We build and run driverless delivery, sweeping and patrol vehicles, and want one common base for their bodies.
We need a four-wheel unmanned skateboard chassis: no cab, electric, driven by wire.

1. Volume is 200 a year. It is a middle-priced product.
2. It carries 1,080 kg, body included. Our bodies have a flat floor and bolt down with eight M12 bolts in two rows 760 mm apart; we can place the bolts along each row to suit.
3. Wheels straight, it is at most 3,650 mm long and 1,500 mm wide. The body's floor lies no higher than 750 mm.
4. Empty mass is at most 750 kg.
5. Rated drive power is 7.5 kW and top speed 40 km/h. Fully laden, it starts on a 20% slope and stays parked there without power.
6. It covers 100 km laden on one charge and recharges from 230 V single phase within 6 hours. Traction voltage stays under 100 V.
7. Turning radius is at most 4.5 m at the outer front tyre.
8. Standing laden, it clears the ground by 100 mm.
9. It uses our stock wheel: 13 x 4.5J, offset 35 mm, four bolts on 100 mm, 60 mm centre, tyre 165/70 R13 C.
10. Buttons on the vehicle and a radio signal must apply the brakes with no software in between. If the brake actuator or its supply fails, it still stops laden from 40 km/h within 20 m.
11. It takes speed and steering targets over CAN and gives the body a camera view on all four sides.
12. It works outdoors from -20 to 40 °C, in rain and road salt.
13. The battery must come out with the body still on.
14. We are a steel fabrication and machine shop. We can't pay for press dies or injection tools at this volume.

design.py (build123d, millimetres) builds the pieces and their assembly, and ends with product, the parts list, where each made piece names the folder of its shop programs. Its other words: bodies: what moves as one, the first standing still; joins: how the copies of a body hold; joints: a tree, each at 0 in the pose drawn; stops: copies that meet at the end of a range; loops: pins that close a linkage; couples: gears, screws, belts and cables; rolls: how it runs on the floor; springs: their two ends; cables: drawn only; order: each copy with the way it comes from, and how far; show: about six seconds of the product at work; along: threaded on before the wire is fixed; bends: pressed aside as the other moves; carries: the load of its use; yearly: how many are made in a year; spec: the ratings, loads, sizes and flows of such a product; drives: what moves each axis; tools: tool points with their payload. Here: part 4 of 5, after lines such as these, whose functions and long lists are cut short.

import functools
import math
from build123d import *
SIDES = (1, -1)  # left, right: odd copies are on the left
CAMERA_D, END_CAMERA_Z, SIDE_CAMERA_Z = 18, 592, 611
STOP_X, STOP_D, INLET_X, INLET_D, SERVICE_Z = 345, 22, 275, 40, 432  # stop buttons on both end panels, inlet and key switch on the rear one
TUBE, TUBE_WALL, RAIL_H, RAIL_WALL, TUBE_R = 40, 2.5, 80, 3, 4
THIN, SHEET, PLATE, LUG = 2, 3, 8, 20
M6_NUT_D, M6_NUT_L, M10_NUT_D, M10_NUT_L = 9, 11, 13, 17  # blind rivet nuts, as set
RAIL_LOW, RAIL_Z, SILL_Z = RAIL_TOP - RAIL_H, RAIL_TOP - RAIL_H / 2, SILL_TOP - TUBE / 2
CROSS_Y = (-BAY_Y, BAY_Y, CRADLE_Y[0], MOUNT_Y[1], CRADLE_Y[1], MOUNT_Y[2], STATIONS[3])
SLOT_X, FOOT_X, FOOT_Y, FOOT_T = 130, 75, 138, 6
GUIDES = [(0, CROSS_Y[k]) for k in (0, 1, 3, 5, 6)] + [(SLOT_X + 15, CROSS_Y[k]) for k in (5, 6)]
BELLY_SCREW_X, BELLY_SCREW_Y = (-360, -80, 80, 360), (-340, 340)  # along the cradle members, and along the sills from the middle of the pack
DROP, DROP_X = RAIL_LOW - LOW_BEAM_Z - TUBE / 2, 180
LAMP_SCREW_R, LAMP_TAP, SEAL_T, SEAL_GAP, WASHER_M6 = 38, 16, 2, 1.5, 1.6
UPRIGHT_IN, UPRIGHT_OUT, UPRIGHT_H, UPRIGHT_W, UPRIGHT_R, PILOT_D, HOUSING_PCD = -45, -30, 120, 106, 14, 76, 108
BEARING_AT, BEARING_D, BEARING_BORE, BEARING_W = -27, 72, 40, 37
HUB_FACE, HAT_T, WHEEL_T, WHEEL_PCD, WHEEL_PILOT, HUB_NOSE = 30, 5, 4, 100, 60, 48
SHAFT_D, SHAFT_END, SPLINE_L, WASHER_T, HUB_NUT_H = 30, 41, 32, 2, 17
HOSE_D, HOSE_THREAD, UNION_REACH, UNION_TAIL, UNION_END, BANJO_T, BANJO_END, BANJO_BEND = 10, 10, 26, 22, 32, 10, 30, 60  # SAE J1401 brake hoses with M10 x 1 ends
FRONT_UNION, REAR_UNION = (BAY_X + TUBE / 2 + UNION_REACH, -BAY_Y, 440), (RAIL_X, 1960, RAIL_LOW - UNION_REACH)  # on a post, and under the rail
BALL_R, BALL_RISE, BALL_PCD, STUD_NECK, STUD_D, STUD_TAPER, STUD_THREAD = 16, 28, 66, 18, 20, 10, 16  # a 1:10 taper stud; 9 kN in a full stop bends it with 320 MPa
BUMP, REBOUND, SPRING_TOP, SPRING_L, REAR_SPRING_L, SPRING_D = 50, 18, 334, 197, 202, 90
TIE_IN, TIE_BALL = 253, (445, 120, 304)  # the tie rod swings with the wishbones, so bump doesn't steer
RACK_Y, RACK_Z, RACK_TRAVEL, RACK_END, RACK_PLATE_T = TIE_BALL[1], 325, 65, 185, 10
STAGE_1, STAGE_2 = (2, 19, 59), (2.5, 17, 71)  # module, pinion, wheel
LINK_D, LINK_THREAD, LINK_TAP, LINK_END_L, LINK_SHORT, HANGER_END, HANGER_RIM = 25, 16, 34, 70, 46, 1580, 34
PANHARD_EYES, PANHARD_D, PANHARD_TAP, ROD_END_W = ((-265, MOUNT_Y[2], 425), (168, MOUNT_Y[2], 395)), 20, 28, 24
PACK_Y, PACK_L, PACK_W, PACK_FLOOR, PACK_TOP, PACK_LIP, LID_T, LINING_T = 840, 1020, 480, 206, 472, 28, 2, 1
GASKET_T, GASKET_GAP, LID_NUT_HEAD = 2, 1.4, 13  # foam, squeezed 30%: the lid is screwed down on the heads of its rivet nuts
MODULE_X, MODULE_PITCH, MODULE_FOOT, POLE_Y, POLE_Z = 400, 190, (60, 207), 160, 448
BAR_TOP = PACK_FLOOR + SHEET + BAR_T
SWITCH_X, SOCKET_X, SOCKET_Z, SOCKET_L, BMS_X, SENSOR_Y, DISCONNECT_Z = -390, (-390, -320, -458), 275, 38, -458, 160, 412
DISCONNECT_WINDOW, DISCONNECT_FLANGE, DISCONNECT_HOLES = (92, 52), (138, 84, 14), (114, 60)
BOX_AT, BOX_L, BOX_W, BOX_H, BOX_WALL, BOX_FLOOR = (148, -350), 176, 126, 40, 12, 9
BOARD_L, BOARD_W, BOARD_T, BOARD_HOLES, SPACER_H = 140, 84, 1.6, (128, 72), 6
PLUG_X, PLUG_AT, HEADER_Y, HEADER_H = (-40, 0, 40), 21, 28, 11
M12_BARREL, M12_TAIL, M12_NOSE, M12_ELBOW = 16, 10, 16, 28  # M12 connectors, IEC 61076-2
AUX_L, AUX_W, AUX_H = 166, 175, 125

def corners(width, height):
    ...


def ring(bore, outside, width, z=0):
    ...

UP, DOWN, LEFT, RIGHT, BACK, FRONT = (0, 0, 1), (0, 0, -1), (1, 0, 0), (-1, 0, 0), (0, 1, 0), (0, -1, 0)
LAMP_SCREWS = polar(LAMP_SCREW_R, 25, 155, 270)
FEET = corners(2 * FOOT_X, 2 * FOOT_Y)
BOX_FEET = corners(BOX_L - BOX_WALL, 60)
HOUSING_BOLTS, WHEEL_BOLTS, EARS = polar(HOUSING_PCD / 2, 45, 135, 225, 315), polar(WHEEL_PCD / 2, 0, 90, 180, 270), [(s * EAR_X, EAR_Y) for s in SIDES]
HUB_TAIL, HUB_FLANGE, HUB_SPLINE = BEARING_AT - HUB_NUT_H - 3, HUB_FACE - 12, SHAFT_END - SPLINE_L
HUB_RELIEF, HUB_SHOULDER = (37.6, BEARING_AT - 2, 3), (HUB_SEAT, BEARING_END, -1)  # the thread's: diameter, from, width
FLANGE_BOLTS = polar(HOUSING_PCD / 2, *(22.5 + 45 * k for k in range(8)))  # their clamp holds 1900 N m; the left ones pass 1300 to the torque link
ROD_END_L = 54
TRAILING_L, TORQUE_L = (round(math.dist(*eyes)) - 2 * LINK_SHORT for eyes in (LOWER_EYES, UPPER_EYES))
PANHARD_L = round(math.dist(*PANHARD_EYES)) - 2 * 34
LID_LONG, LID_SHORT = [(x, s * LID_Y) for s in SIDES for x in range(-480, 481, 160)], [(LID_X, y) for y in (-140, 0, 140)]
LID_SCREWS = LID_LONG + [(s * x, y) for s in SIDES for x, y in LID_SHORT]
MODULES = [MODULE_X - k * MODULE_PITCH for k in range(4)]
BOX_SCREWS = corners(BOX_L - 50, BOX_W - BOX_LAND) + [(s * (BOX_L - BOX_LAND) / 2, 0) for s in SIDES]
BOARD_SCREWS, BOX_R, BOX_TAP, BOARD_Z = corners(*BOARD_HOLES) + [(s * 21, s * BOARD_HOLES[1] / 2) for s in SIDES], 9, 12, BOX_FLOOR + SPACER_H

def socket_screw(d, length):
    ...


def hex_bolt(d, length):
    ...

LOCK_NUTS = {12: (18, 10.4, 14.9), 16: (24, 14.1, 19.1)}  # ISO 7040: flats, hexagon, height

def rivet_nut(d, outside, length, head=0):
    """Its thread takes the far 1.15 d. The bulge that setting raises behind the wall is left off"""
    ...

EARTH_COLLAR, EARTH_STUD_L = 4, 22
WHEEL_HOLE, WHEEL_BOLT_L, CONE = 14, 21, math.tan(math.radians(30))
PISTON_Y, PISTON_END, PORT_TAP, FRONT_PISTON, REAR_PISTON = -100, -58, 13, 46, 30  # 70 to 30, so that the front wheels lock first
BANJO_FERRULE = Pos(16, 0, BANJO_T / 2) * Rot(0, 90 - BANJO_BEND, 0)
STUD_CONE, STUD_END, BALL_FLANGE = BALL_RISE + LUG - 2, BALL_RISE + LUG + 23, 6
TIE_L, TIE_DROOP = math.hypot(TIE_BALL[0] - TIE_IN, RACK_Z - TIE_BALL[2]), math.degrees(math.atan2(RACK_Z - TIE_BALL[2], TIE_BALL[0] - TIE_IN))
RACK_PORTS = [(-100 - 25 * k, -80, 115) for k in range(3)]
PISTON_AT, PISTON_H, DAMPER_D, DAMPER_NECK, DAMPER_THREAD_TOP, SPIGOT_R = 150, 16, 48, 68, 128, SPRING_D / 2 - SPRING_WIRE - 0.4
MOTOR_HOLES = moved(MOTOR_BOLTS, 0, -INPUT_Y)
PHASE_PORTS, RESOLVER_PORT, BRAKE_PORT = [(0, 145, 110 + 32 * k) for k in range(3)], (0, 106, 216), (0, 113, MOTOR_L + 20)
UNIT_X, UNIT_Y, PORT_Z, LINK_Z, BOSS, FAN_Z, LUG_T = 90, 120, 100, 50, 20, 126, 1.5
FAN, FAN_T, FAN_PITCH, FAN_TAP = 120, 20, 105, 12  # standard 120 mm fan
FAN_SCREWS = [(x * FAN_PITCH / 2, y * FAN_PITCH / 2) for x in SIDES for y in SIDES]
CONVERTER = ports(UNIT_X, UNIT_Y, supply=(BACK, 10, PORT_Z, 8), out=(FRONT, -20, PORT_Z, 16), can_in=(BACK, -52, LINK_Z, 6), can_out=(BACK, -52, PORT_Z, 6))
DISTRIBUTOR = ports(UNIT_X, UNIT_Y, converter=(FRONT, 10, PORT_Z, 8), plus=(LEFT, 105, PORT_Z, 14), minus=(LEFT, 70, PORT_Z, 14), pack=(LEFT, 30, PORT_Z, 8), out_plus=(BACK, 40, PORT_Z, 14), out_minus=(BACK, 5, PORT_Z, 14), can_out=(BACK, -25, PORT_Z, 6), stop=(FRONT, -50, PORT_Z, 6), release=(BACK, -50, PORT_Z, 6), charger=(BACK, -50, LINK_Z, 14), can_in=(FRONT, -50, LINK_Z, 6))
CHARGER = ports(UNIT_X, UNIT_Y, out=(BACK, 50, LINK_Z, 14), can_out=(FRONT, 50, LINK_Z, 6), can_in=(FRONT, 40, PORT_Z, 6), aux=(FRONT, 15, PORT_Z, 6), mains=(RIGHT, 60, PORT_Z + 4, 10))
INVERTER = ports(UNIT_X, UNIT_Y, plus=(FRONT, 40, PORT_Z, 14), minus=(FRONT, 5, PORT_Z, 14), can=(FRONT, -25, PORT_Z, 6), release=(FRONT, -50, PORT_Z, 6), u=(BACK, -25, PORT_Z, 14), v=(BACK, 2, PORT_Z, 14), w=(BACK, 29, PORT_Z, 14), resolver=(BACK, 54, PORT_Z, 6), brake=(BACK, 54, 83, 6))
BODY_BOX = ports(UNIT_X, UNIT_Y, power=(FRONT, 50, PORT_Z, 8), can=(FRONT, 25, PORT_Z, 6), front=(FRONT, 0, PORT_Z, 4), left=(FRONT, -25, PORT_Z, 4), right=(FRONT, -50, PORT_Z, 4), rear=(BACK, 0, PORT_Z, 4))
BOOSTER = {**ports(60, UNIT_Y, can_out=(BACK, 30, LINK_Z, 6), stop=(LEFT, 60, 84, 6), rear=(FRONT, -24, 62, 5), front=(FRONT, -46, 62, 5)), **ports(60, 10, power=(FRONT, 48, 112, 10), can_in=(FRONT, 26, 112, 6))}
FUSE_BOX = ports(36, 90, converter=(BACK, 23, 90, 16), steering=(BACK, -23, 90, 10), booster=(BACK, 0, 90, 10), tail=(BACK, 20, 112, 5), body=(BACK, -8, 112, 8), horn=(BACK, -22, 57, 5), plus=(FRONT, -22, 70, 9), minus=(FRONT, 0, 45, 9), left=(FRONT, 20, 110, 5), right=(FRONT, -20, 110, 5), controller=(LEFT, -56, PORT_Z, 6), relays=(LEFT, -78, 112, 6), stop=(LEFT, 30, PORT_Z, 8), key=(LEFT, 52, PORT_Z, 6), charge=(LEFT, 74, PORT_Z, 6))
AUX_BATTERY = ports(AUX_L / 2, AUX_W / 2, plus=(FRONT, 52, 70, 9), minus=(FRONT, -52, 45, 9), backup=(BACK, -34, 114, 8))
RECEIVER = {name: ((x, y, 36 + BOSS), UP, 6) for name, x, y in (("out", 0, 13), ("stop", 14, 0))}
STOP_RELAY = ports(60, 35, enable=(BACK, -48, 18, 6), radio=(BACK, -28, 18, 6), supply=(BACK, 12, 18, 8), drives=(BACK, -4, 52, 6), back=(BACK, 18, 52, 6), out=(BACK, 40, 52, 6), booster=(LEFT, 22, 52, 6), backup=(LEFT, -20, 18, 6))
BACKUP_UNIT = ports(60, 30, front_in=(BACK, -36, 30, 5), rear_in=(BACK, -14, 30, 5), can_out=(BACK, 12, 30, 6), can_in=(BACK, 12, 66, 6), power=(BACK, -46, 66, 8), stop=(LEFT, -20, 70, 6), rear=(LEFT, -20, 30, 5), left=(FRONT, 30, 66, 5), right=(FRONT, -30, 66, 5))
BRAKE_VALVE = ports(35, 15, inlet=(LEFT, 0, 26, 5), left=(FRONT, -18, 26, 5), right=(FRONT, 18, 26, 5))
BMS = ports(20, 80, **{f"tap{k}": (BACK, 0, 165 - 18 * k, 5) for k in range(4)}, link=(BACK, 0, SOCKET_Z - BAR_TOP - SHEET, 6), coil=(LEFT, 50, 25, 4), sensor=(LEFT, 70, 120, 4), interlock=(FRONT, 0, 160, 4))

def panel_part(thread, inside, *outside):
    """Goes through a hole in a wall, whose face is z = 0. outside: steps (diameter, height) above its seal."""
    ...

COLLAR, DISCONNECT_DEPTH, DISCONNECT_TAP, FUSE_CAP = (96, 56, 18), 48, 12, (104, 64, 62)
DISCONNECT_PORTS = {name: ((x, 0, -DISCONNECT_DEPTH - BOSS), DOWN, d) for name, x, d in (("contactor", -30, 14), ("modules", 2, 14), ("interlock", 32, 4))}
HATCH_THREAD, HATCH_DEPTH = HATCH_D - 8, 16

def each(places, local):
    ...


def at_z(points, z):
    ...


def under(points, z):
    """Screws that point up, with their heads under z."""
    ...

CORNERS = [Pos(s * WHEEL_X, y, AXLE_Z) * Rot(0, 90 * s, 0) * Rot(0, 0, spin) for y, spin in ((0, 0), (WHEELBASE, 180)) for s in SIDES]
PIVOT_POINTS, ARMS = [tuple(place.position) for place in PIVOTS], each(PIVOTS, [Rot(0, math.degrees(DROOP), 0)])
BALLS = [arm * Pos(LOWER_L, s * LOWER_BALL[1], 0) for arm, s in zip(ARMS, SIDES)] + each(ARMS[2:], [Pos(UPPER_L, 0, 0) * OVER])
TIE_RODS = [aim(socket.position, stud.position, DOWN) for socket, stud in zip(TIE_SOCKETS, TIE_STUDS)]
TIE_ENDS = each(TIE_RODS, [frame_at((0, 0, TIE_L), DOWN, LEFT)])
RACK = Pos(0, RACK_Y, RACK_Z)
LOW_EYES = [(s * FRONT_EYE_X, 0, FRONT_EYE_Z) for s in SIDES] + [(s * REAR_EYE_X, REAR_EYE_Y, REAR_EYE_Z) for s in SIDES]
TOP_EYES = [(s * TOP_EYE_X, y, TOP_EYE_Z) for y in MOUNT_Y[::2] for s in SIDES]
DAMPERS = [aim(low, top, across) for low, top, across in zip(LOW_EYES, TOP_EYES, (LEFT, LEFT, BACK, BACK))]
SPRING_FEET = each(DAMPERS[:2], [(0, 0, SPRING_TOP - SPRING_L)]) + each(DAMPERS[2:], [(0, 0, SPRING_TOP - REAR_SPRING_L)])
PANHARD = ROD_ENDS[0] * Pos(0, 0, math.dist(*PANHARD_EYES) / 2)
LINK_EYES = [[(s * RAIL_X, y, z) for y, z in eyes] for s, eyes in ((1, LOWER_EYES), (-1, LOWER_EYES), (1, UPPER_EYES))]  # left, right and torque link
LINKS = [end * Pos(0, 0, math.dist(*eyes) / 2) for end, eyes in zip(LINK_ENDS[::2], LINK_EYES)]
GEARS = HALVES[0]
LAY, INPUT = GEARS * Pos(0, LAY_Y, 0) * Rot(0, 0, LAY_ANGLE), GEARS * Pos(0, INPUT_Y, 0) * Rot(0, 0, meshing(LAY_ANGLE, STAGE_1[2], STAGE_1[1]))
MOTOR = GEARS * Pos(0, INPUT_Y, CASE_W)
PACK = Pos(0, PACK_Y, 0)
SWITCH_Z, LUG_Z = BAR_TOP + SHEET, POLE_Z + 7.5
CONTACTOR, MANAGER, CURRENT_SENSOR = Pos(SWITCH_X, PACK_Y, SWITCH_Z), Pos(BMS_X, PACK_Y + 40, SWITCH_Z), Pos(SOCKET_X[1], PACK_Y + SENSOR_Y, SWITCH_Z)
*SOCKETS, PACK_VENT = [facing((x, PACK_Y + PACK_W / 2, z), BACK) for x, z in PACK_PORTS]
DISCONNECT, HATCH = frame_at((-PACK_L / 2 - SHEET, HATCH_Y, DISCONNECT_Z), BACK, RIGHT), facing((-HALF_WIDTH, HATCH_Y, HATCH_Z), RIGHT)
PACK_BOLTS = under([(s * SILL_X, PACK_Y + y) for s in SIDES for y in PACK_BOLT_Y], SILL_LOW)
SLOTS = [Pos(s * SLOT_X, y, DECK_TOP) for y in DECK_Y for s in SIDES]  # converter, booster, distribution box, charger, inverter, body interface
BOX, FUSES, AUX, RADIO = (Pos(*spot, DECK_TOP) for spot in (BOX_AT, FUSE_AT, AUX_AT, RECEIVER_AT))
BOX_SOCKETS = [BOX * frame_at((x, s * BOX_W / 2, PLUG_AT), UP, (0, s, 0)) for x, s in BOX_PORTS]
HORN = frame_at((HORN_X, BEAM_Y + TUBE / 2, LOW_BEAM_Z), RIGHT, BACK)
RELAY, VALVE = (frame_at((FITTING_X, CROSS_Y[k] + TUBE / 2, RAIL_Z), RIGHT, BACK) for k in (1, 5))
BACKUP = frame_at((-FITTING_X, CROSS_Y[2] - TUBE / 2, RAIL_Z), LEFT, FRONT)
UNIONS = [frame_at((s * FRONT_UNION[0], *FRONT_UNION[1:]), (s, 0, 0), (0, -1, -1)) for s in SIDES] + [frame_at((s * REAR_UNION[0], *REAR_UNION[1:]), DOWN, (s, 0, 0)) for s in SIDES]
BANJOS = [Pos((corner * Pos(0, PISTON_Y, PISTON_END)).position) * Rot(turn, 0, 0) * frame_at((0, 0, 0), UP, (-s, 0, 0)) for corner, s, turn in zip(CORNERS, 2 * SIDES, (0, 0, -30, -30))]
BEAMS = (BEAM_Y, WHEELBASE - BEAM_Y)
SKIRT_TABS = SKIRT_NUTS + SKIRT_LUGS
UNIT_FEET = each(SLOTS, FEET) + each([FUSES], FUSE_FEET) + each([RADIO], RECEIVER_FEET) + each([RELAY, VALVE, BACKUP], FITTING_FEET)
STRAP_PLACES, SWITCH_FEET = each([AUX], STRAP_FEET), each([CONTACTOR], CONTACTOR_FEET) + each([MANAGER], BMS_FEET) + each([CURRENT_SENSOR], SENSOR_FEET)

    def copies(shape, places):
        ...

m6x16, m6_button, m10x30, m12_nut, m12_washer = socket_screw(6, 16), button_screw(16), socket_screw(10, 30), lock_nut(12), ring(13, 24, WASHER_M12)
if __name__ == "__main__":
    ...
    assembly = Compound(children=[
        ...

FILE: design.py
        *copies(panel_part(STOP_D, 10, (32, 10)), [PACK_VENT]),  # Pack vent
        *copies(rivet_nut(6, M6_NUT_D, M6_NUT_L, LID_NUT_HEAD), each([PACK], at_z(LID_SCREWS, PACK_TOP))),  # Lid nut
        *copies("lid_lining", [PACK * Pos(0, 0, PACK_TOP + GASKET_GAP - LINING_T)]),  # Lid lining
        *copies("battery_gasket", [PACK * Pos(0, 0, PACK_TOP)]),  # Battery gasket
        *copies("battery_lid", [PACK * Pos(0, 0, PACK_TOP + GASKET_GAP)]),  # Battery lid
        *copies(m6_button, each([PACK], at_z(LID_SCREWS, PACK_TOP + GASKET_GAP + LID_T))),  # Lid screw
        *copies(ring(10.5, 20, THIN), each(PACK_BOLTS, [(0, 0, SHEET)])),  # Battery washer
        *copies(hex_bolt(10, 25), each(PACK_BOLTS, [(0, 0, SHEET + THIN)])),  # Battery bolt

        *copies("converter", SLOTS[:1]),  # Converter
        *copies("brake_booster", SLOTS[1:2]),  # Brake booster
        *copies("brake_reservoir", each(SLOTS[1:2], [(-38, -72, 100)])),  # Brake reservoir
        *copies("distribution_box", SLOTS[2:3]),  # Distribution box
        *copies("charger", SLOTS[3:4]),  # Charger
        *copies("fan", each(SLOTS[3:4], [(0, 0, FAN_Z)])),  # Charger fan
        *copies("fan", each(SLOTS[4:5], [(0, 0, FAN_Z)])),  # Inverter fan
        *copies(socket_screw(4, 30), each(SLOTS[3:5], at_z(FAN_SCREWS, FAN_Z + FAN_T))),  # Fan screw
        *copies("inverter", SLOTS[4:5]),  # Inverter
        *copies("body_interface", SLOTS[5:]),  # Body interface
        *copies("fuse_box", [FUSES]),  # Fuse box
        *copies("receiver", [RADIO]),  # Receiver
        *copies("stop_relay", [RELAY]),  # Stop relay
        *copies("brake_valve", [VALVE]),  # Brake valve
        *copies("backup_brake_unit", [BACKUP]),  # Backup brake unit
        *copies(m6x16, each(UNIT_FEET, [(0, 0, FOOT_T)])),  # Unit screw
        *copies("aux_battery", [AUX]),  # Aux battery
        *copies("battery_stop", each([AUX], [(s * (AUX_L + PLATE + 0.4) / 2, 0, 0) for s in SIDES])),  # Battery stop
        *copies("battery_strap", [AUX]),  # Battery strap
        *copies("horn", [HORN]),  # Horn
        *copies(m6x16, each(STRAP_PLACES, [(0, 0, THIN)]) + [HORN * Pos(0, 0, SHEET)]),  # Strap screw
        *copies("controller_box", [BOX]),  # Controller box
        *copies("controller_board", [BOX * Pos(0, 0, BOARD_Z)]),  # Controller board
        *copies(ring(3.2, 6, SPACER_H), each([BOX], at_z(BOARD_SCREWS, BOX_FLOOR))),  # Board spacer
        *copies(socket_screw(3, 12), each([BOX], at_z(BOARD_SCREWS, BOARD_Z + BOARD_T))),  # Board screw
        *copies("controller_socket", BOX_SOCKETS),  # Controller socket
        *copies("controller_plug", BOX_SOCKETS),  # Controller plug
        *copies("controller_gasket", [BOX * Pos(0, 0, BOX_H - GASKET_GAP)]),  # Controller gasket
        *copies("controller_lid", [BOX * Pos(0, 0, BOX_H)]),  # Controller lid
        *copies(socket_screw(4, 10), each([BOX], at_z(BOX_SCREWS, BOX_H + LID_T) + under(BOX_FEET, -SHEET))),  # Controller screw
    ])


# ---- The product
def c(name, *numbers):
    return [f"{name}-{k}" for k in numbers]


def n(name, count, group=1):
    """The copies of one group, where each group has count of them."""
    return c(name, *range((group - 1) * count + 1, group * count + 1))


def one(k, *names):
    return [f"{name}-{k}" for name in names]


def side(k):
    return 2 - k % 2


def out(k, sign=1):
    return (sign * SIDES[side(k) - 1], 0, 0)


def way_of(place, sign=1):
    return tuple(Plane(place).z_dir * sign)


def thread(male, d, pitch, start, end):
    return {"male": male, "d": d, "pitch": pitch, "from": start, "to": end}


def tapped(d, pitch, points, low, high):
    return [thread(False, d, pitch, (x, y, low), (x, y, high)) for x, y in points]


def axial(male, d, pitch, low, high):
    return [thread(male, d, pitch, (0, 0, low), (0, 0, high))]


def made(material, finish, *names):
    return {name: {"folder": name.lower().replace(" ", "_"), "material": material, "finish": finish} for name in names}


def bought(what, finish=None, grams=None, **more):
    return {"bought": what, **({"finish": finish} if finish else {}), **({"grams": grams} if grams else {}), **more}


BLACK, GREY, ZINC, TIN, ALLOY, PLASTIC, RUBBER = "#303133 paint", "#4a4b4e paint", "zinc steel", "tin", "aluminium", "black plastic", "black rubber"
WHEEL, WHEEL_BEARING, DIFFERENTIAL = "steel wheel 13x4.5J ET35 4x100 with tubeless tyre 165/70 R13 C, 560 kg", "sealed double-row wheel bearing DAC40720037", "bevel planetary differential gearbox 1200 Nm, side gears splined to JIS D 2001, 28x26x1"
RACK_UNIT, BALL_UNIT, INNER_JOINT, OUTER_JOINT = "electric steering actuator: rack, worm 18:1 and motor 12 V 500 W, 8 kN, with angle sensor and CAN", "flanged suspension ball joint 32 mm, 1:10 taper stud M16, with boot", "inner tie rod with axial ball joint M14", "tie rod end M12, 1:10 taper stud M16, with boot"
DAMPER_UNIT, BOOSTER_UNIT = "coil-over damper 400 mm, stroke 68, rebound stop, solid polyurethane spring aid 54 x 100 of 92 Shore A, threaded body, spherical eyes", "electric brake booster 12 V 40 A with tandem cylinder, reservoir and hard-wired stop input"
MOTOR_UNIT = "permanent-magnet traction motor 72 V 7.5 kW, 24 Nm rated, 90 Nm peak, hollow shaft splined to JIS D 2001, 20x18x1, with resolver and spring-applied holding brake 80 Nm, 12 V 55 W, with hand release"
HEADLAMP, TAIL_LAMP, ROD_END = "sealed LED headlamp 104 mm 12 V 20 W", "sealed LED tail and stop lamp 104 mm 12 V 5 W", "spherical rod end M12 with spacers"
DISCONNECT_UNIT = "flanged manual service disconnect IP67: socket with interlock contact, and plug with two-stage latching lever and 250 A DC fuse"
LINK_END, HELPER_UNIT = "sealed spherical rod end M16 with spacers for an M12 bolt", "coil-over helper spring 62 x 60 of flat wire, 20 N/mm, 20 long when closed, with its coupling ring"
REFLECTOR_UNIT, CHARGER_UNIT = "side reflector 70 x 30 on adhesive foam tape", "on-board charger 230 V to 72 V 4.5 kW with fan, 12 V 5 A auxiliary output, CAN"
INVERTER_UNIT, LAY_BEARING = "traction inverter 72 V 350 A with fan, resolver input, brake output, CAN", "cylindrical roller bearing NJ205 E C3, 25x52x15"  # 11 kN at peak torque, of 27
STUD, M6_NUT_THREAD = axial(True, STUD_THREAD, 2, STUD_CONE, STUD_END), axial(False, 6, 1, 6.9 - M6_NUT_L, -M6_NUT_L)
INPUT_BEARING, DIFF_BEARING = "ball bearing 6205 C3, 25x52x15", "ball bearing 6009 C3, 45x75x16"
FAN_THREADS = tapped(4, 0.7, FAN_SCREWS, FAN_Z, FAN_Z - FAN_TAP)
CALIPER_THREADS = tapped(10, 1.5, EARS, UPRIGHT_OUT, UPRIGHT_OUT + 16) + tapped(HOSE_THREAD, 1, [(0, PISTON_Y)], PISTON_END, PISTON_END + PORT_TAP)

pieces = {
    **made("ASA", "white plastic", "Front panel", "Rear panel", "Side skirt", "Hatch skirt"),
    **made("ABS", PLASTIC, "Arch liner", "Mirrored arch liner"),
    **made("structural steel S355", BLACK, "Main rail", "End beam", "Cross member", "Outrigger", "Skirt post", "Sill", "Cradle member", "Frame post", "Lower longeron", "Upper longeron", "Nose tube", "Link hanger", "Hose bracket", "Low beam", "Drop post", "Bridge", "Bridge post", "Lower tab", "Upper tab", "Panhard ear", "Rack plate", "Jack pad", "Battery stop", "Corner post", "Mount cheek", "Mount plate"),
    **made("structural steel S355", BLACK, "Lower arm", "Upper arm", "Arm rib", "Pivot tube", "Axle tube", "Case flange", "Axle flange", "Damper tab", "Link tab", "Torque tab", "Panhard cheek", "Panhard shelf", "Panhard tab"),
    **made("mild steel S235", BLACK, "Lamp plate", "Deck", "Nose deck", "Cable guide", "Belly plate", "Skin tab", "Backing plate", "Battery tub", "Battery end", "Disconnect end", "Battery lid", "Module bar", "Battery strap", "Skirt tab", "Skirt lug", "Tube cap", "Beam cap"),
    **made("mild steel S235", ZINC, "Panhard rod", "Switch plate"),
    **made("structural steel S355", ZINC, "Pivot sleeve", "Trailing link", "Torque link"),
    **made("alloy steel 42CrMo4", BLACK, "Knuckle", "Mirrored knuckle"),
    **made("alloy steel 42CrMo4", "blackened steel", "Half shaft", "Hub"),
    **made("steel C45", "blackened steel", "Bearing housing"),
    **made("case-hardening steel 16MnCr5", "steel", "Input shaft", "Layshaft", "Lay wheel", "Final wheel"),
    **made("spring steel", BLACK, "Coil spring", "Rear spring"),
    **made("aluminium 6061-T6", ALLOY, "Gear case", "Gear cover", "Controller box"),
    **made("aluminium 5052-H32", ALLOY, "Controller lid"),
    **made("copper", TIN, "Busbar"),
    **made("foam", RUBBER, "Battery gasket", "Controller gasket"),
    **made("PC V0", PLASTIC, "Lid lining"),
    **made("FR4", "green plastic", "Controller board"),
    **{name: bought(standard) for standard, names in {
        "ISO7380 M6x16": ("Belly screw", "Lid screw", "Liner screw"), "ISO4762 M3x12": ("Board screw",), "ISO4762 M4x10": ("Controller screw",), "ISO4762 M4x30": ("Fan screw",), "ISO4762 M5x16": ("Lamp screw",),
        "ISO4762 M6x10": ("Switch plate screw",), "ISO4762 M6x12": ("Disconnect screw",), "ISO4762 M6x16": ("Skin screw", "Strap screw", "Switchgear screw", "Unit screw", "Skirt screw"),
        "ISO4762 M8x16": ("Ball joint screw", "Module screw"), "ISO4762 M8x80": ("Case bolt",), "ISO4762 M8x160": ("Motor bolt",),
        "ISO4762 M10x30": ("Housing bolt", "Caliper bolt", "Ring bolt", "Flange bolt"), "ISO4762 M10x40": ("Rack bolt",),
        "ISO4017 M8x16": ("Pole bolt",), "ISO4017 M10x25": ("Battery bolt",), "ISO4032 M8": ("Earth nut",), "ISO4035 M12": ("Jam nut",), "ISO4035 M16": ("Link jam nut",),
        "ISO7089 M10": ("Battery washer",), "ISO7089 M12": ("Pivot washer", "Fork washer"), "ISO2338 8x20": ("Dowel",)}.items() for name in names},
    **{name: bought(f"hexagon bolt ISO 4014 M12x{length}, 10.9", ZINC, material="steel", threads=axial(True, 12, 1.75, 30 - length, -length)) for name, length in (("Pivot bolt", 110), ("Upper eye bolt", 120), ("Lower eye bolt", 75), ("Panhard bolt", 65), ("Link bolt", 65))},
    **{name: bought(f"prevailing-torque nut ISO 7040 M{d}, class 10", ZINC, material="steel", threads=axial(False, d, pitch, 0, LOCK_NUTS[d][2]))
       for d, pitch, names in ((12, 1.75, ("Pivot nut", "Lower eye nut", "Upper eye nut", "Panhard nut", "Link nut")), (16, 2, ("Stud nut",))) for name in names},
    "Pivot shim": bought("hardened shim 12x44, 1 to 2 thick", ZINC, material="steel"),
    "Fork shim": bought("hardened shim 12x24, 0.2 to 1 thick", ZINC, material="steel"),
    "Pole washer": bought("conical spring washer DIN 6796 M8", ZINC, material="spring steel"),
    "Slide bush": bought("flanged spacer bush 6.2x8.7x3.6, flange 18", ZINC, material="steel"),
    "Skirt washer": bought("large washer DIN 9021 M6", ZINC, material="steel"),
    "Pack pin": bought("weld-on locating pin 10x14 with cone", BLACK, material="mild steel S235"),
    "Earth stud": bought("weld-on earthing stud M8 with contact collar, stainless", "stainless steel", material="stainless steel 304", threads=axial(True, 8, 1.25, EARTH_COLLAR, EARTH_STUD_L)),
    "Earth washer": bought("wedge-locking washer pair M8, stainless", "stainless steel", material="stainless steel 316"),
    "Hatch frame": bought("frame of an inspection hatch 150 mm", "white plastic", material="ASA", threads=axial(False, HATCH_THREAD, 3, -HATCH_DEPTH, 1)),
    "Hatch lid": bought("screw-in lid of an inspection hatch 150 mm", "white plastic", material="ASA", threads=axial(True, HATCH_THREAD, 3, 2 - HATCH_DEPTH, 1)),
    "Weld nut": bought("square weld nut DIN 928 M12", BLACK, material="mild steel S235", threads=axial(False, 12, 1.75, 0, 9.5)),
    "Liner washer": bought("large washer DIN 9021 M6", ZINC, material="steel"),
    "Belly washer": bought("large washer DIN 9021 M6", ZINC, material="steel"),
    "Large rivet nut": bought("flush blind rivet nut M10", ZINC, material="steel", threads=axial(False, 10, 1.5, 11.5 - M10_NUT_L, -M10_NUT_L)),
    "Rivet nut": bought("flush blind rivet nut M6", ZINC, material="steel", threads=M6_NUT_THREAD),
    "Lid nut": bought("flat-head blind rivet nut M6", ZINC, material="steel", threads=M6_NUT_THREAD),
    "Wheel bolt": bought("wheel bolt M12x1.5x21 with 60 degree cone, 10.9", ZINC, material="steel", threads=axial(True, 12, 1.5, 1 - WHEEL_T, 1 - WHEEL_T - WHEEL_BOLT_L)),
    "Earth lug": bought("tinned ring terminal 4 mm2 M8 for the earth lead", TIN, material="copper"),
    "Pack vent": bought("pressure relief vent with membrane, M22 barrel", PLASTIC, 15, threads=axial(True, STOP_D, 1.5, 0, -10)),
    "Lay bearing inner": bought(LAY_BEARING, "steel", 50, material="bearing steel"),
    "Lay bearing outer": bought(LAY_BEARING, "steel", 90, material="bearing steel"),
    "Reflector": bought(REFLECTOR_UNIT, "light grey plastic", 10),
    "Reflector tape": bought(REFLECTOR_UNIT, "light grey plastic", material="foam"),
    "Headlamp": bought(HEADLAMP, "#85868a plastic", 450, threads=tapped(5, 0.8, LAMP_SCREWS, 0, LAMP_TAP)),
    "Headlamp lens": bought(HEADLAMP, "white plastic", 15),
    "Tail lamp": bought(TAIL_LAMP, "#85868a plastic", 400, threads=tapped(5, 0.8, LAMP_SCREWS, 0, LAMP_TAP)),
    "Tail lamp lens": bought(TAIL_LAMP, "red plastic", 15),
    "Camera": bought("fisheye camera 12 V 1 W IP67, M18 barrel", PLASTIC, 40, threads=axial(True, CAMERA_D, 1, 0, -32)),
    "Camera nut": bought("lock nut M18x1", PLASTIC, 3, threads=axial(False, CAMERA_D, 1, 0, 4)),
    "Stop button": bought("emergency stop button 22 mm, two normally closed contacts, 12 V 6 A", "red plastic", 70, threads=axial(True, STOP_D, 1.5, 0, -55)),
    "Charge inlet": bought("charge inlet 230 V 32 A with cap, M40 barrel", PLASTIC, 250, threads=axial(True, INLET_D, 1.5, 0, -55)),
    "Key switch": bought("sealed key switch, off and on, 12 V 10 A, M40 barrel", PLASTIC, 150, threads=axial(True, INLET_D, 1.5, 0, -55)),
    "Panel nut": bought("lock nut M22x1.5", PLASTIC, 5, threads=axial(False, STOP_D, 1.5, 0, 6)),
    "Large panel nut": bought("lock nut M40x1.5", PLASTIC, 12, threads=axial(False, INLET_D, 1.5, 0, 7)),
    **{name: bought(f"flat seal {sizes} x 2 EPDM", RUBBER, material="rubber EPDM") for name, sizes in (("Camera seal", "18 x 23"), ("Panel seal", "22 x 30"), ("Large panel seal", "40 x 56"))},
    "Wheel bearing outer": bought(WHEEL_BEARING, "steel", 400, material="bearing steel"),
    "Wheel bearing inner": bought(WHEEL_BEARING, "steel", 200, material="bearing steel"),
    "Bearing circlip": bought("circlip DIN 472 72x2.5", "blackened steel", material="spring steel", flexible=True),
    "Shaft circlip": bought("circlip DIN 472 30x1.2", "blackened steel", material="spring steel", flexible=True),
    "Shaft washer": bought("support washer DIN 988 S 22x30x2", "steel", material="steel"),
    "Hub nut": bought("all-metal prevailing-torque axle nut M40x1.5, 55 across flats", ZINC, material="steel", threads=axial(False, BEARING_BORE, 1.5, 0, HUB_NUT_H)),
    "Brake disc": bought("brake disc 230 x 12, 4x100", "#55565a paint", material="cast iron"),
    "Front caliper": bought("floating brake caliper 46 mm with pads", GREY, 2600, material="ductile iron", threads=CALIPER_THREADS),
    "Rear caliper": bought("floating brake caliper 30 mm with pads", GREY, 2200, material="ductile iron", threads=CALIPER_THREADS),
    "Brake valve": bought("brake proportioning valve, knee 4.5 MPa, slope 0.3, two outlets", ALLOY, 450),
    "Backup brake unit": bought("backup brake unit 12 V 30 A: return pump and valve block for two circuits, 10 MPa, with pressure sensors, hard-wired stop input and CAN", ALLOY, 2300),
    "Hose union": bought("bulkhead end M10x1 of a brake hose", ZINC, material="steel", threads=axial(True, HOSE_THREAD, 1, 0, -UNION_TAIL)),
    "Union nut": bought("bulkhead lock nut M10x1", ZINC, material="steel", threads=axial(False, HOSE_THREAD, 1, 0, 5)),
    "Banjo": bought("banjo end 10 mm of a brake hose, with two copper washers", ZINC, material="steel"),
    "Banjo bolt": bought("banjo bolt M10x1x20", ZINC, material="steel", threads=axial(True, HOSE_THREAD, 1, -BANJO_T, -20)),
    "Wheel": bought(WHEEL, "#3c3c3e paint", 6200, material="steel"),
    "Tyre": bought(WHEEL, "#3a3a3b rubber", 6800, material="rubber"),
    "Centre cap": bought("push-on wheel centre cap 130 mm", "#6c6c6e plastic", 120, material="TPU"),
    "Pivot bush": bought("flanged polyurethane suspension bush 20x32x27", RUBBER, material="TPU"),
    "Ball joint": bought(BALL_UNIT, "blackened steel", material="steel"),
    "Ball stud": bought(BALL_UNIT, "steel", material="steel", threads=STUD),
    "Ball boot": bought(BALL_UNIT, RUBBER, material="rubber"),
    "Rack housing": bought(RACK_UNIT, ALLOY, 7500, material="aluminium"),
    "Rack bar": bought(RACK_UNIT, "steel", material="steel", threads=[thread(False, 14, 1.5, (s * RACK_END, 0, 0), (s * (RACK_END - 24), 0, 0)) for s in SIDES]),
    "Bellows": bought("steering rack bellows 46/15, 100 to 240 long, with clips", RUBBER, material="rubber"),
    "Tie rod socket": bought(INNER_JOINT, "blackened steel", material="steel", threads=axial(True, 14, 1.5, RACK_END - TIE_IN, RACK_END - TIE_IN - 18)),
    "Tie rod": bought(INNER_JOINT, "blackened steel", material="steel", threads=axial(True, 12, 1.75, TIE_L - 98, TIE_L - 48)),
    "Tie rod end": bought(OUTER_JOINT, "blackened steel", material="steel", threads=[thread(False, 12, 1.75, (75, 0, 0), (39, 0, 0))]),
    "Tie rod stud": bought(OUTER_JOINT, "steel", material="steel", threads=STUD),
    "Tie rod boot": bought(OUTER_JOINT, RUBBER, material="rubber"),
    "Damper body": bought(DAMPER_UNIT, BLACK, 1300, material="steel", threads=axial(True, DAMPER_D, 1.5, DAMPER_NECK, DAMPER_THREAD_TOP)),
    "Damper rod": bought(DAMPER_UNIT, "steel", 800, material="steel"),
    "Lower eye ball": bought(DAMPER_UNIT, "steel", material="steel"),
    "Upper eye ball": bought(DAMPER_UNIT, "steel", material="steel"),
    "Spring aid": bought(DAMPER_UNIT, "#d9c98a plastic", 225, material="TPU"),
    "Helper spring": bought(HELPER_UNIT, BLACK, 330, material="spring steel"),
    "Spring coupler": bought(HELPER_UNIT, PLASTIC, material="acetal (POM)"),
    "Spring seat": bought("coil-over spring seat M48x1.5", ALLOY, material="aluminium", threads=axial(False, DAMPER_D, 1.5, -8, 6)),
    "Seat lock ring": bought("coil-over lock ring M48x1.5", ALLOY, material="aluminium", threads=axial(False, DAMPER_D, 1.5, 0, 7)),
    "Breather": bought("gear case breather M10, taper thread", ZINC, 15, threads=axial(True, 10, 1.5, 0, -12)),
    "Drain plug": bought("magnetic oil plug M10, taper thread", ZINC, 15, threads=axial(True, 10, 1.5, 0, -12)),
    "Key": bought("parallel key DIN 6885 A 8x7x32", "steel", material="steel"),
    "Spacer ring": bought("hardened spacer ring 25x33x2", "steel", material="steel"),
    "Differential case": bought(DIFFERENTIAL, "blackened steel", material="steel"),
    "Side gear": bought(DIFFERENTIAL, "steel", material="steel"),
    "Input bearing inner": bought(INPUT_BEARING, "steel", 45, material="bearing steel"),
    "Input bearing outer": bought(INPUT_BEARING, "steel", 85, material="bearing steel"),
    "Differential bearing inner": bought(DIFF_BEARING, "steel", 90, material="bearing steel"),
    "Differential bearing outer": bought(DIFF_BEARING, "steel", 150, material="bearing steel"),
    "Output seal": bought("radial shaft seal 30x47x7 NBR", RUBBER, material="rubber NBR"),
    "Input seal": bought("radial shaft seal 24x40x7 NBR", RUBBER, material="rubber NBR"),
    "Motor stator": bought(MOTOR_UNIT, ALLOY, 21000, material="aluminium", threads=tapped(8, 1.25, MOTOR_HOLES, 0, 18)),
    "Motor brake": bought(MOTOR_UNIT, GREY, 8400, material="steel"),
    "Motor rotor": bought(MOTOR_UNIT, "steel", 8500, material="steel"),
    "Rod end": bought(ROD_END, ZINC, material="steel", threads=axial(True, 12, 1.75, 20, ROD_END_L)),
    "Rod end ball": bought(ROD_END, "steel", material="steel"),
    "Link end": bought(LINK_END, ZINC, material="steel", threads=axial(True, LINK_THREAD, 2, 26, LINK_END_L)),
    "Link end ball": bought(LINK_END, "steel", material="steel"),
    "Battery module": bought("LiFePO4 battery module 19.2 V 230 Ah with cell taps and thermistors", "#2f5f9e plastic", 28000, threads=tapped(8, 1.25, [(0, s * POLE_Y) for s in SIDES], POLE_Z - BAR_TOP, POLE_Z - BAR_TOP - 14)),
    "Cable lug": bought("tinned cable lug 50 mm2 M8", TIN, material="copper"),
    "Contactor": bought("DC contactor 300 A, coil 12 V: 4 A to pull in, 0.6 A to hold", PLASTIC, 550),
    "Battery manager": bought("battery management and protection unit, 24 cells, current and interlock inputs, 5 A coil driver, CAN", ALLOY, 900),
    "Current sensor": bought("Hall current sensor 500 A, window 22 mm", PLASTIC, 120),
    "Service disconnect": bought(DISCONNECT_UNIT, "orange plastic", 450, threads=tapped(6, 1, corners(*DISCONNECT_HOLES), 0, DISCONNECT_TAP)),
    "Service plug": bought(DISCONNECT_UNIT, "orange plastic", 500),
    "Traction socket": bought("keyed traction socket and plug 250 A, M22 barrel", "orange plastic", 140, threads=axial(True, STOP_D, 1.5, 0, -26)),
    "Signal socket": bought("keyed 8-way socket and plug, M22 barrel", PLASTIC, 50, threads=axial(True, STOP_D, 1.5, 0, -26)),
    "Converter": bought("DC-DC converter 72 V to 13.8 V 1 kW, CAN", ALLOY, 3500),
    "Brake booster": bought(BOOSTER_UNIT, GREY, 6500),
    "Brake reservoir": bought(BOOSTER_UNIT, "#d8d8d4 plastic", 450),
    "Distribution box": bought("power distribution box 72 V 300 A with main contactor and its 5 A coil driver, precharge across it, weld detection and branch fuses", GREY, 5500),
    "Charger": bought(CHARGER_UNIT, GREY, 6000, threads=FAN_THREADS),
    "Charger fan": bought(CHARGER_UNIT, PLASTIC, 180),
    "Inverter": bought(INVERTER_UNIT, GREY, 6300, threads=FAN_THREADS),
    "Inverter fan": bought(INVERTER_UNIT, PLASTIC, 180),
    "Body interface": bought("body interface box: 4 camera inputs, Ethernet, CAN, 12 V 30 A", GREY, 2500),
    "Fuse box": bought("sealed fuse and relay box 12 V 150 A with main relay", PLASTIC, 1200),
    "Stop relay": bought("sealed two-channel safety relay 12 V, 8 A a contact, with an enable input of 0.1 A, instant contacts and contacts delayed by 3 s", PLASTIC, 450),
    "Receiver": bought("remote control receiver 12 V 1 W with two wireless stop contacts", PLASTIC, 150),
    "Aux battery": bought("lead-acid battery 12 V 26 Ah", PLASTIC, 8500),
    "Horn": bought("disc horn 12 V 36 W", PLASTIC, 250),
    "Board spacer": bought("spacer 3.2x6x6", "white plastic", material="PA6"),
    "Controller socket": bought("M12 panel socket IP67, M16 barrel with O-ring, with a pigtail and a latching JST XA plug; each of the six is coded differently", "nickel", 25, threads=axial(True, M12_BARREL, 1.5, 0, -M12_TAIL) + axial(True, 12, 1, 4, M12_NOSE)),
    "Controller plug": bought("angled M12 plug IP67 with a self-locking nut, coded as its socket", PLASTIC, 20, threads=axial(False, 12, 1, 6, M12_NOSE)),
}
pieces["Hub"]["threads"] = axial(True, BEARING_BORE, 1.5, HUB_TAIL, HUB_RELIEF[1])
for name, length, d, pitch, depth in (("Panhard rod", PANHARD_L, 12, 1.75, PANHARD_TAP), ("Trailing link", TRAILING_L, LINK_THREAD, 2, LINK_TAP), ("Torque link", TORQUE_L, LINK_THREAD, 2, LINK_TAP)):
    pieces[name]["threads"] = [thread(False, d, pitch, (0, 0, s * length / 2), (0, 0, s * (length / 2 - depth))) for s in SIDES]

NAMES = {1: "left", 2: "right"}
KNUCKLES = {1: "Knuckle-1", 2: "Mirrored knuckle-1"}
DAMPER_NAMES = {1: "front left", 2: "front right", 3: "rear left", 4: "rear right"}
LINK_NAMES = {1: "left trailing link", 2: "right trailing link", 3: "torque link"}
LINK_RODS = {1: "Trailing link-1", 2: "Trailing link-2", 3: "Torque link-1"}
AXLE_TABS = {1: n("Torque tab", 2), 2: n("Link tab", 2)}


def hub_fixed(k):
    return one(k, "Bearing housing", "Wheel bearing outer", "Bearing circlip", "Banjo", "Banjo bolt") + n("Housing bolt", 4, k) + n("Caliper bolt", 2, k) + one(side(k), "Front caliper" if k < 3 else "Rear caliper")


def ball_fixed(k):
    return one(k, "Ball joint") + n("Ball joint screw", 3, k)


def fork(k):
    """Shims and washer of a fork: the dampers' lower ones, their upper ones, the Panhard rod's, then the links'."""
    return n("Fork shim", 2, k) + [f"Fork washer-{k}"]


def spring(k):
    return f"Coil spring-{k}" if k < 3 else f"Rear spring-{k - 2}"


def axle_housing(k):
    return one(k, "Axle tube", "Case flange", "Axle flange") + n("Damper tab", 2, k) + AXLE_TABS[k]


PANHARD_TOWER = n("Panhard cheek", 2) + ["Panhard shelf-1"] + n("Panhard tab", 2)
bodies = {"frame": ["Main rail-1"], "rack": ["Rack bar-1", *n("Tie rod socket", 2)]}
for k, name in NAMES.items():
    bodies[f"{name} lower arm"] = one(k, "Lower arm", "Lower eye ball", "Lower eye bolt", "Lower eye nut") + fork(k) + n("Arm rib", 2, k) + n("Pivot tube", 2, k) + n("Pivot bush", 4, k) + ball_fixed(k)
    bodies[f"{name} upper arm"] = [f"Upper arm-{k}"] + n("Pivot tube", 2, k + 2) + n("Pivot bush", 4, k + 2) + ball_fixed(k + 2)
    bodies[f"{name} knuckle"] = [KNUCKLES[k]] + one(k, "Tie rod stud", "Tie rod boot") + c("Ball stud", k, k + 2) + c("Ball boot", k, k + 2) + c("Stud nut", k, k + 2, k + 4) + hub_fixed(k)
    bodies[f"{name} tie rod"] = one(k, "Tie rod", "Tie rod end", "Jam nut")
for k, name in DAMPER_NAMES.items():
    bodies[f"{name} wheel"] = one(k, "Hub", "Wheel bearing inner", "Hub nut", "Brake disc", "Wheel", "Tyre", "Centre cap") + n("Wheel bolt", 4, k) + (one(k - 2, "Half shaft", "Side gear", "Shaft washer", "Shaft circlip") if k > 2 else [])
    bodies[f"{name} damper rod"] = one(k, "Damper rod", "Spring aid") + [spring(k)]
    bodies[f"{name} damper"] = one(k, "Damper body", "Spring seat", "Seat lock ring", "Helper spring", "Spring coupler")
bodies["rear axle"] = (
    one(1, "Gear case", "Gear cover", "Breather", "Input seal", "Motor stator", "Motor brake") + n("Drain plug", 2) + n("Dowel", 2) + n("Case bolt", 7) + n("Motor bolt", 4) + n("Flange bolt", 2 * len(FLANGE_BOLTS)) + n("Input bearing outer", 2) + n("Lay bearing outer", 2)
    + n("Differential bearing outer", 2) + n("Output seal", 2) + axle_housing(1) + axle_housing(2) + hub_fixed(3) + hub_fixed(4) + PANHARD_TOWER
    + [copy for k in (3, 4) for copy in one(k, "Lower eye ball", "Lower eye bolt", "Lower eye nut") + fork(k)] + one(2, "Rod end ball", "Panhard bolt", "Panhard nut") + fork(10)
    + [copy for k in LINK_NAMES for copy in one(2 * k, "Link end ball", "Link bolt", "Link nut") + fork(10 + 2 * k)])
for k, name in LINK_NAMES.items():
    bodies[name] = [LINK_RODS[k]] + n("Link end", 2, k) + n("Link jam nut", 2, k)
bodies["panhard rod"] = ["Panhard rod-1", *n("Rod end", 2), *c("Jam nut", 3, 4)]
bodies["differential"] = one(1, "Differential case", "Final wheel") + n("Ring bolt", 8) + n("Differential bearing inner", 2)
bodies["layshaft"] = one(1, "Layshaft", "Lay wheel", "Key", "Spacer ring") + n("Lay bearing inner", 2)
bodies["input shaft"] = ["Input shaft-1", *n("Input bearing inner", 2)]
bodies["motor rotor"] = ["Motor rotor-1"]


def pairs(how, firsts, seconds):
    return [[a, b, how] for a in firsts for b in seconds]


def sided(how, name, count, other):
    """Each copy to the other piece's copy on its side."""
    return [[f"{name}-{k}", f"{other}-{side(k)}", how] for k in range(1, count + 1)]


def matched(how, name, other, count, per=1):
    return [join for k in range(1, count + 1) for join in pairs(how, n(name, per, k), [f"{other}-{k}"])]


SKIRTS, PACK_ENDS = ["Side skirt-1", "Hatch skirt-1"], ["Battery end-1", "Disconnect end-1"]
PANEL_TABS = {"Front panel-1": n("Skin tab", 4), "Rear panel-1": n("Skin tab", 4, 2), **{name: c("Skirt tab", *range(k, len(SKIRT_TABS) + 1, 2)) for k, name in enumerate(SKIRTS, 1)}}
RAILS = n("Main rail", 2)
POSTS = n("Corner post", 2) + n("Skirt post", 4) + n("Corner post", 2, 2)
NUT_WALLS = (  # for the skin, the liners, the belly plate, the units, the horn, and the switchgear
    n("Outrigger", 10) + c("End beam", 1, 1, 2, 2) + [f"{beam}-{k}" for k in (1, 2) for beam in ("End beam", "Low beam") for _ in SIDES]
    + [post for k in (1, 2, 4, 3) for post in one(k, "Corner post", "Skirt post", "Skirt post")] + [tube for tube in n("Cradle member", 2) for _ in BELLY_SCREW_X] + [tube for tube in n("Sill", 2) for _ in BELLY_SCREW_Y]
    + [deck for deck in n("Deck", 3) for _ in 2 * FEET] + ["Nose deck-1"] * 4 + c("Cross member", 2, 2, 6, 6, 3, 3) + ["Nose deck-1"] * 2 + ["Low beam-1"] + ["Switch plate-1"] * len(SWITCH_FEET))
LID_NUT_WALLS = ["Battery tub-1"] * len(LID_LONG) + [end for end in PACK_ENDS for _ in LID_SHORT]
CAPPED = n("Outrigger", 10) + c("Sill", 1, 2, 1, 2) + c("Nose tube", 1, 1) + c("Low beam", 1, 1, 2, 2)

# Welds are MIG fillets. Tabs, backing plates and the hatch's frame are bonded with polyurethane, the lid's lining with transfer tape.
# Bolts from M10 up are of class 10.9. Screws in tapped holes and rivet nuts take medium thread locker; wheel bolts go in dry, pole bolts and earth nut on contact grease.
# The nut of each ball stud draws its taper tight into the lug.
# The bellows are stretched onto the rack's housing and the tie rod, and held at both ends by clips, which aren't drawn
joins = (
    pairs("weld", n("Cross member", 7) + n("End beam", 2) + n("Deck", 3) + ["Nose deck-1"], RAILS) + sided("weld", "Outrigger", 10, "Main rail") + sided("weld", "Skirt post", 4, "Sill") + sided("weld", "Jack pad", 4, "Sill")
    + [[post, outrigger, "weld"] for post, outrigger in zip(POSTS, n("Outrigger", 8))] + pairs("weld", n("Cradle member", 2), n("Sill", 2))
    + [[f"Tube cap-{k}", tube, "weld"] for k, tube in enumerate(CAPPED, 1)] + matched("weld", "Beam cap", "End beam", 2, 2) + [[f"Skirt lug-{k}", post, "weld"] for k, post in enumerate(POSTS, 1)]
    + matched("weld", "Pack pin", "Sill", 2) + [["Earth stud-1", "End beam-2", "weld"]]
    + pairs("weld", c("Frame post", 1, 2), ["Cross member-1", "Nose tube-1"]) + pairs("weld", c("Frame post", 3, 4), ["Cross member-2", "Rack plate-1"])
    + pairs("weld", c("Frame post", 5, 7), RAILS[:1]) + pairs("weld", c("Frame post", 6, 8), RAILS[1:]) + pairs("weld", c("Frame post", 5, 6), ["Cradle member-1"]) + pairs("weld", c("Frame post", 7, 8), ["Cradle member-2"])
    + sided("weld", "Frame post", 4, "Upper longeron") + [[f"Frame post-{k + 2}", f"Lower longeron-{k}", "weld"] for k in NAMES] + pairs("weld", n("Lower longeron", 2), ["Nose tube-1", "Cradle member-1"])
    + [join for k in NAMES for join in pairs("weld", n("Link hanger", 2, k), [f"Main rail-{k}", f"Frame post-{k + 6}", "Cradle member-2"])] + matched("weld", "Hose bracket", "Frame post", 2) + [[f"Hose bracket-{k + 2}", f"Main rail-{k}", "weld"] for k in NAMES]
    + [join for name in ("Drop post", "Lamp plate") for beam in ("End beam", "Low beam") for join in matched("weld", name, beam, 2, 2)]
    + pairs("weld", n("Panhard ear", 2), ["Main rail-2", "Cross member-6"]) + [join for k in range(1, 9) for join in pairs("weld", n("Mount cheek", 2, k), [f"Main rail-{side(k)}", f"Mount plate-{k}"])] + matched("weld", "Weld nut", "Mount plate", 8)
    + matched("weld", "Bridge post", "Bridge", 2, 2) + pairs("weld", c("Bridge post", 1, 3), RAILS[1:]) + [["Bridge post-2", "Cross member-3", "weld"], ["Bridge post-4", "Cross member-5", "weld"]]
    + matched("weld", "Lower tab", "Lower longeron", 2, 4) + matched("weld", "Upper tab", "Upper longeron", 2, 4)
    + [[f"Cable guide-{k + 1}", f"Cross member-{CROSS_Y.index(y) + 1}", "weld"] for k, (_, y) in enumerate(GUIDES)] + matched("crimp", "Large rivet nut", "Sill", 2, 4)
    + [[f"Rivet nut-{k}", wall, "crimp"] for k, wall in enumerate(NUT_WALLS, 1)] + [[f"Lid nut-{k}", wall, "crimp"] for k, wall in enumerate(LID_NUT_WALLS, 1)]
    + pairs("glue", n("Backing plate", 2), ["Rear panel-1"]) + pairs("glue", n("Backing plate", 2, 2), ["Front panel-1"]) + [["Lid lining-1", "Battery lid-1", "glue"], ["Hatch frame-1", "Hatch skirt-1", "glue"]]
    + [join for name, tabs in PANEL_TABS.items() for join in pairs("glue", tabs, [name])] + [[f"Reflector tape-{k}", name, "glue"] for k, name in enumerate(SKIRTS, 1)]
    + matched("press", "Wheel bearing outer", "Bearing housing", 4) + matched("press", "Wheel bearing inner", "Hub", 4) + matched("press", "Centre cap", "Hub", 4)
    + [join for k, arm in enumerate(n("Lower arm", 2) + n("Upper arm", 2), 1) for join in pairs("weld", n("Pivot tube", 2, k), [arm])] + matched("weld", "Arm rib", "Lower arm", 2, 2)
    + matched("press", "Pivot bush", "Pivot tube", 8, 2) + matched("press", "Spring aid", "Damper rod", 4)
    + [join for k in NAMES for join in pairs("press", c("Ball stud", k, k + 2) + [f"Tie rod stud-{k}"], [KNUCKLES[k]])]
    + pairs("press", n("Bellows", 2), ["Rack housing-1"]) + [join for k in NAMES for join in pairs("weld", axle_housing(k)[1:], [f"Axle tube-{k}"])]
    + pairs("weld", n("Panhard cheek", 2), ["Axle tube-1", "Panhard shelf-1"]) + pairs("weld", n("Panhard tab", 2), ["Panhard shelf-1"])
    + pairs("press", n("Lay bearing inner", 2) + ["Lay wheel-1"], ["Layshaft-1"]) + pairs("press", n("Input bearing inner", 2), ["Input shaft-1"]) + pairs("press", n("Differential bearing inner", 2), ["Differential case-1"])
    + pairs("press", ["Output seal-1", "Input seal-1"], ["Gear case-1"]) + pairs("press", ["Output seal-2", *n("Dowel", 2)], ["Gear cover-1"])
    + [["Lay bearing outer-1", "Gear case-1", "press"], ["Lay bearing outer-2", "Gear cover-1", "press"]]
    + pairs("weld", PACK_ENDS + n("Module bar", 2), ["Battery tub-1"]) + pairs("weld", n("Battery stop", 2), ["Nose deck-1"]))


def joint(name, kind, on, at, axis, **more):
    return {"name": name, "type": kind, "on": on, "moves": more.pop("moves", name), "at": tuple(at), "axis": axis, **more}


def loop(first, second, at, axis, ball=True):
    return {"between": [first, second], "at": tuple(at), "axis": axis, **({"type": "ball"} if ball else {})}


# Only wheels and shafts turn all round. The other joints without a range take theirs from rack and dampers through the loops:
# lower wishbones -7 to 19 degrees, knuckles 30 outer and 37 inner, the rear axle 55 up, 20 down and 5 degrees either way in roll
joints = [
    joint("steering", "slide", "frame", RACK.position, LEFT, moves="rack", range=[-RACK_TRAVEL, RACK_TRAVEL]),
    *[joint(name, "ball", "frame", LINK_EYES[k - 1][0], way_of(LINKS[k - 1])) for k, name in LINK_NAMES.items()],
    joint("rear axle", "ball", LINK_NAMES[1], LINK_EYES[0][1], BACK),
    joint("panhard rod", "ball", "frame", PANHARD_EYES[0], way_of(PANHARD)),
    joint("differential", "hinge", "rear axle", GEARS.position, LEFT),
    joint("layshaft", "hinge", "rear axle", LAY.position, LEFT),
    joint("input shaft", "hinge", "rear axle", INPUT.position, LEFT),
    joint("motor rotor", "hinge", "rear axle", (MOTOR * Pos(0, 0, 115)).position, LEFT)]
loops = [loop("panhard rod", "rear axle", PANHARD_EYES[1], BACK)] + [loop(LINK_NAMES[k], "rear axle", LINK_EYES[k - 1][1], LEFT) for k in (2, 3)]
stops, springs = [{"joint": "steering", "at": -s * RACK_TRAVEL, "between": [f"Tie rod socket-{k}", "Rack housing-1"]} for k, s in zip(NAMES, SIDES)], []
for k, name in NAMES.items():
    joints += [
        joint(f"{name} lower arm", "hinge", "frame", PIVOT_POINTS[k - 1], (0, -SIDES[k - 1], 0)),
        joint(f"{name} upper arm", "hinge", "frame", PIVOT_POINTS[k + 1], (0, -SIDES[k - 1], 0)),
        joint(f"{name} knuckle", "ball", f"{name} lower arm", BALLS[k - 1].position, UP),
        joint(f"{name} tie rod", "ball", "rack", TIE_RODS[k - 1].position, way_of(TIE_RODS[k - 1]))]
    loops += [loop(f"{name} upper arm", f"{name} knuckle", BALLS[k + 1].position, UP), loop(f"{name} tie rod", f"{name} knuckle", TIE_ENDS[k - 1].position, UP)]
for k, name in DAMPER_NAMES.items():
    front, damper = k < 3, DAMPERS[k - 1]
    joints += [
        joint(f"{name} wheel", "hinge", f"{NAMES[k]} knuckle" if front else "rear axle", CORNERS[k - 1].position, LEFT),
        joint(f"{name} damper rod", "hinge" if front else "ball", "frame", TOP_EYES[k - 1], BACK if front else way_of(damper)),
        joint(f"{name} suspension", "slide", f"{name} damper rod", (damper * Pos(0, 0, PISTON_AT)).position, way_of(damper), moves=f"{name} damper", range=[-REBOUND, BUMP])]
    loops += [loop(f"{name} damper", f"{NAMES[k]} lower arm" if front else "rear axle", LOW_EYES[k - 1], BACK if front else LEFT, ball=not front)]
    stops += [{"joint": f"{name} suspension", "at": at, "between": one(k, "Damper body", "Damper rod")} for at in (-REBOUND, BUMP)]
    ends = [tuple(place.position) for place in (SPRING_FEET[k - 1], damper * Pos(0, 0, SPRING_TOP))]
    springs += [{"copy": spring(k), "from": [f"{name} damper", ends[0]], "to": [f"{name} damper rod", ends[1]]}]

# The differential is open: in a bend its case turns at the mean of the two wheels' speeds. The ratios of 1 are those of straight running
couples = [
    {"follows": "differential", "drive": "rear left wheel", "ratio": 1, "between": ["Differential case-1", "Side gear-1"], "unit": True},
    {"follows": "rear right wheel", "drive": "differential", "ratio": 1, "between": ["Side gear-2", "Differential case-1"], "unit": True},
    {"follows": "layshaft", "drive": "differential", "ratio": -STAGE_2[2] / STAGE_2[1], "between": ["Layshaft-1", "Final wheel-1"]},
    {"follows": "input shaft", "drive": "layshaft", "ratio": -STAGE_1[2] / STAGE_1[1], "between": ["Input shaft-1", "Lay wheel-1"]},
    {"follows": "motor rotor", "drive": "input shaft", "ratio": 1, "between": ["Motor rotor-1", "Input shaft-1"]}]


def run(d, *points, body="frame"):
    """A cable's way on one body: straight between the points, round its corners on 3.3 diameters."""
    points = [Vector(p) for p in points]
    ways = [(b - a).normalized() for a, b in zip(points, points[1:])]
    way = [(points[0], ways[0])]
    for corner, before, after in zip(points[1:], ways, ways[1:]):
        reach = 3.3 * d * math.tan(math.radians(before.get_angle(after)) / 2)
        way += [(corner - before * reach, before), (corner + after * reach, after)] if reach > 0.2 else []
    return [[body, tuple(p), tuple(heading)] for p, heading in way + [(points[-1], ways[-1])]]


def mouth(place, table, name):
    return tuple((place * Pos(table[name][0])).position)


def end_of(place, z, x=0):
    return tuple((place * Pos(x, 0, z)).position)


def cable(d, finish, *points):
    return {"d": d, "finish": finish, "through": run(d, *points)}


def motor_lead(d, finish, plug, port):
    """Tied to the last cable guide, from which it hangs free in a half circle down to the motor"""
    top, bottom = (Vector(x, CROSS_Y[-1], z) for x, _, z in (plug, port))
    crown = (top + bottom) / 2 + Vector(BACK) * (bottom - top).length / 2
    return {"d": d, "finish": finish, "through": run(d, plug, top) + [["rear axle", tuple(crown), tuple((bottom - top).normalized())]] + run(d, bottom, port, body="rear axle")}


def behind_post(z, way=1):
    """A lead that crosses the tail to the left (1) or right (-1) is tied behind the left drop post, out of reach of the motor's loops"""
    return [(x, TAIL_LANE_Y, z) for x in (TAIL_LANE_X, DROP_X + TUBE)][::way]


def bight(d, finish, first, second, reach):
    """A U between two plugs that lie side by side, so that either can be drawn."""
    return cable(d, finish, first, *[Vector(end) + (0, reach, 0) for end in (first, second)], second)


def hose(k, body, *loop):
    """Hangs free all the way from its union to its banjo. loop: points that the left one passes at rest."""
    union, banjo = UNIONS[k - 1] * Pos(0, 0, UNION_END), BANJOS[k - 1] * BANJO_FERRULE * Pos(0, 0, BANJO_END)
    line = Edge.make_spline([union.position, *[Vector(out(k)[0] * x, y, z) for x, y, z in loop], banjo.position], [way_of(union), way_of(banjo, -1)], scale=False)
    return {"d": HOSE_D, "finish": RUBBER, "through": [["frame" if t < 0.5 else body, tuple(line @ t), tuple(line % t)] for t in (0, 0.2, 0.4, 0.8, 1)]}


def terminal(k):
    """Where the lead leaves a plug of the controller."""
    return end_of(BOX_SOCKETS[k - 1], M12_ELBOW, M12_ELBOW)


def pigtail(x, s):
    wall, top = BOX_W / 2 - M12_TAIL, BOX_H - 4.5
    return cable(2, RUBBER, *[(BOX * Pos(x, s * y, z)).position for y, z in ((wall, PLUG_AT), (wall - 8, PLUG_AT), (wall - 10, top), (HEADER_Y, top), (HEADER_Y, BOARD_Z + BOARD_T + HEADER_H))])


converter, booster, distributor, charger, inverter, body_box = (functools.partial(mouth, place, table) for place, table in zip(SLOTS, (CONVERTER, BOOSTER, DISTRIBUTOR, CHARGER, INVERTER, BODY_BOX)))
fuses, aux, manager, disconnect = (functools.partial(mouth, place, table) for place, table in ((FUSES, FUSE_BOX), (AUX, AUX_BATTERY), (MANAGER, BMS), (DISCONNECT, DISCONNECT_PORTS)))
relay, valve, backup, radio = (functools.partial(mouth, place, table) for place, table in ((RELAY, STOP_RELAY), (VALVE, BRAKE_VALVE), (BACKUP, BACKUP_UNIT), (RADIO, RECEIVER)))
rack_port = [tuple((RACK * Pos(p)).position) for p in RACK_PORTS]
*phases, resolver, motor_brake = (tuple((MOTOR * Pos(p)).position) for p in (*PHASE_PORTS, RESOLVER_PORT, BRAKE_PORT))
ORANGE, RED, GREEN, PIPE = "orange rubber", "red rubber", "green rubber", "#2a2a2a rubber"
PIPE_X, PIPE_Z = FRONT_UNION[0], RAIL_LOW - 4
TAIL_LANE_X, TAIL_LANE_Y = 55, BEAMS[1] + TUBE / 2 + 4

# Rails. 76.8 V, 240 A peak: modules, service disconnect with 250 A fuse, the pack's contactor, then the distribution box, whose own main contactor is bridged by the precharge; on 50 mm2 to the inverter and on to the motor.
#   The pack's contactor closes first, onto the open main contactor. Fused branches lead to the converter (15 A) and from the charger (60 A, on 2 x 10 mm2), which the inlet feeds with 230 V, 20 A and earth; the charger has its own mains fuse.
# Earth. A lead of its own runs from the inlet to a stainless stud on the frame. The coat is masked on that stud and under the units' feet and the pack's bolts, which bonds their cases; the phase screens bond the motor.
# 13.8 V, 72 A from the converter on 2 x 16 mm2, buffered by the 12 V battery: fuse box, and behind its main relay steering (60 A), brake booster (40 A), body (30 A), stop relay (15 A), controller (5 A), lamps and horn by relays.
#   The key switch holds the main relay. The backup brake unit has a lead of its own (30 A), fused at the battery, and sleeps once the key is off and the wheels stand. On the mains, the charger's auxiliary output wakes this rail and charges the battery, even a flat one.
#   The stop relay's rail feeds the coils of both contactors, which pull in one after the other (4.6 A at most, then 1.2 A), and the motor brake (4.6 A). The controller draws 0.8 A, and has one fuse for its logic and another for its outputs.
# Drivers. Traction motor, its brake, resolver and winding sensor: inverter. Fans: inverter and charger, from within. Steering motor and angle sensor: the rack's own unit. Calipers: booster, through the backup unit; the rear ones then through the brake valve.
#   Cell taps, thermistors, current sensor, the disconnect's interlock and the pack contactor's coil: battery manager. Main contactor's coil: distribution box. Cameras: body interface. Receiver, relays and the stop relay's enable: controller.
# Stop. All four buttons and the receiver's wireless stop lie in the two channels of the stop relay, and no software lies between them and the brakes.
#   The front buttons are in series with the receiver's contacts, whose return cores run on past them in the same leads. The stop relay's instant contacts cut the feed of the contactors' coils
#   and open the stop inputs of booster and backup unit, either of which applies the calipers; 3 s later, when the vehicle stands, the others cut the steering's relay and the feed of the motor brake, which parks it.
#   If booster, fuse or fuse box fail, the backup unit's pump builds the pressure within 0.15 s: 5 m/s2 laden, 14 m from 40 km/h. With the fuse box dead the motor brake closes at once, and takes 32 of the 106 kJ.
# A lead with several cores is drawn as one, and ties hold each lead and pipe to the frame every 250 mm; these aren't drawn
# Chassis CAN: controller, rack, backup unit, booster, converter, charger, distribution box, inverter and pack. Host CAN: controller, body interface.
cables = [
    # In the pack
    cable(14, ORANGE, (MODULES[3] - 44, PACK_Y - POLE_Y, LUG_Z), (-280, PACK_Y - POLE_Y, LUG_Z), (-360, *disconnect("modules")[1:]), disconnect("modules")),
    cable(14, ORANGE, disconnect("contactor"), (SWITCH_X, *disconnect("contactor")[1:]), (SWITCH_X, disconnect("contactor")[1], SOCKET_Z), (SWITCH_X, PACK_Y - 48, SOCKET_Z)),
    cable(4, RUBBER, disconnect("interlock"), (-425, *disconnect("interlock")[1:]), (-425, 750, manager("interlock")[2]), (BMS_X, 750, manager("interlock")[2]), manager("interlock")),
    cable(14, ORANGE, (SWITCH_X, PACK_Y + 48, SOCKET_Z), end_of(SOCKETS[0], -26)),
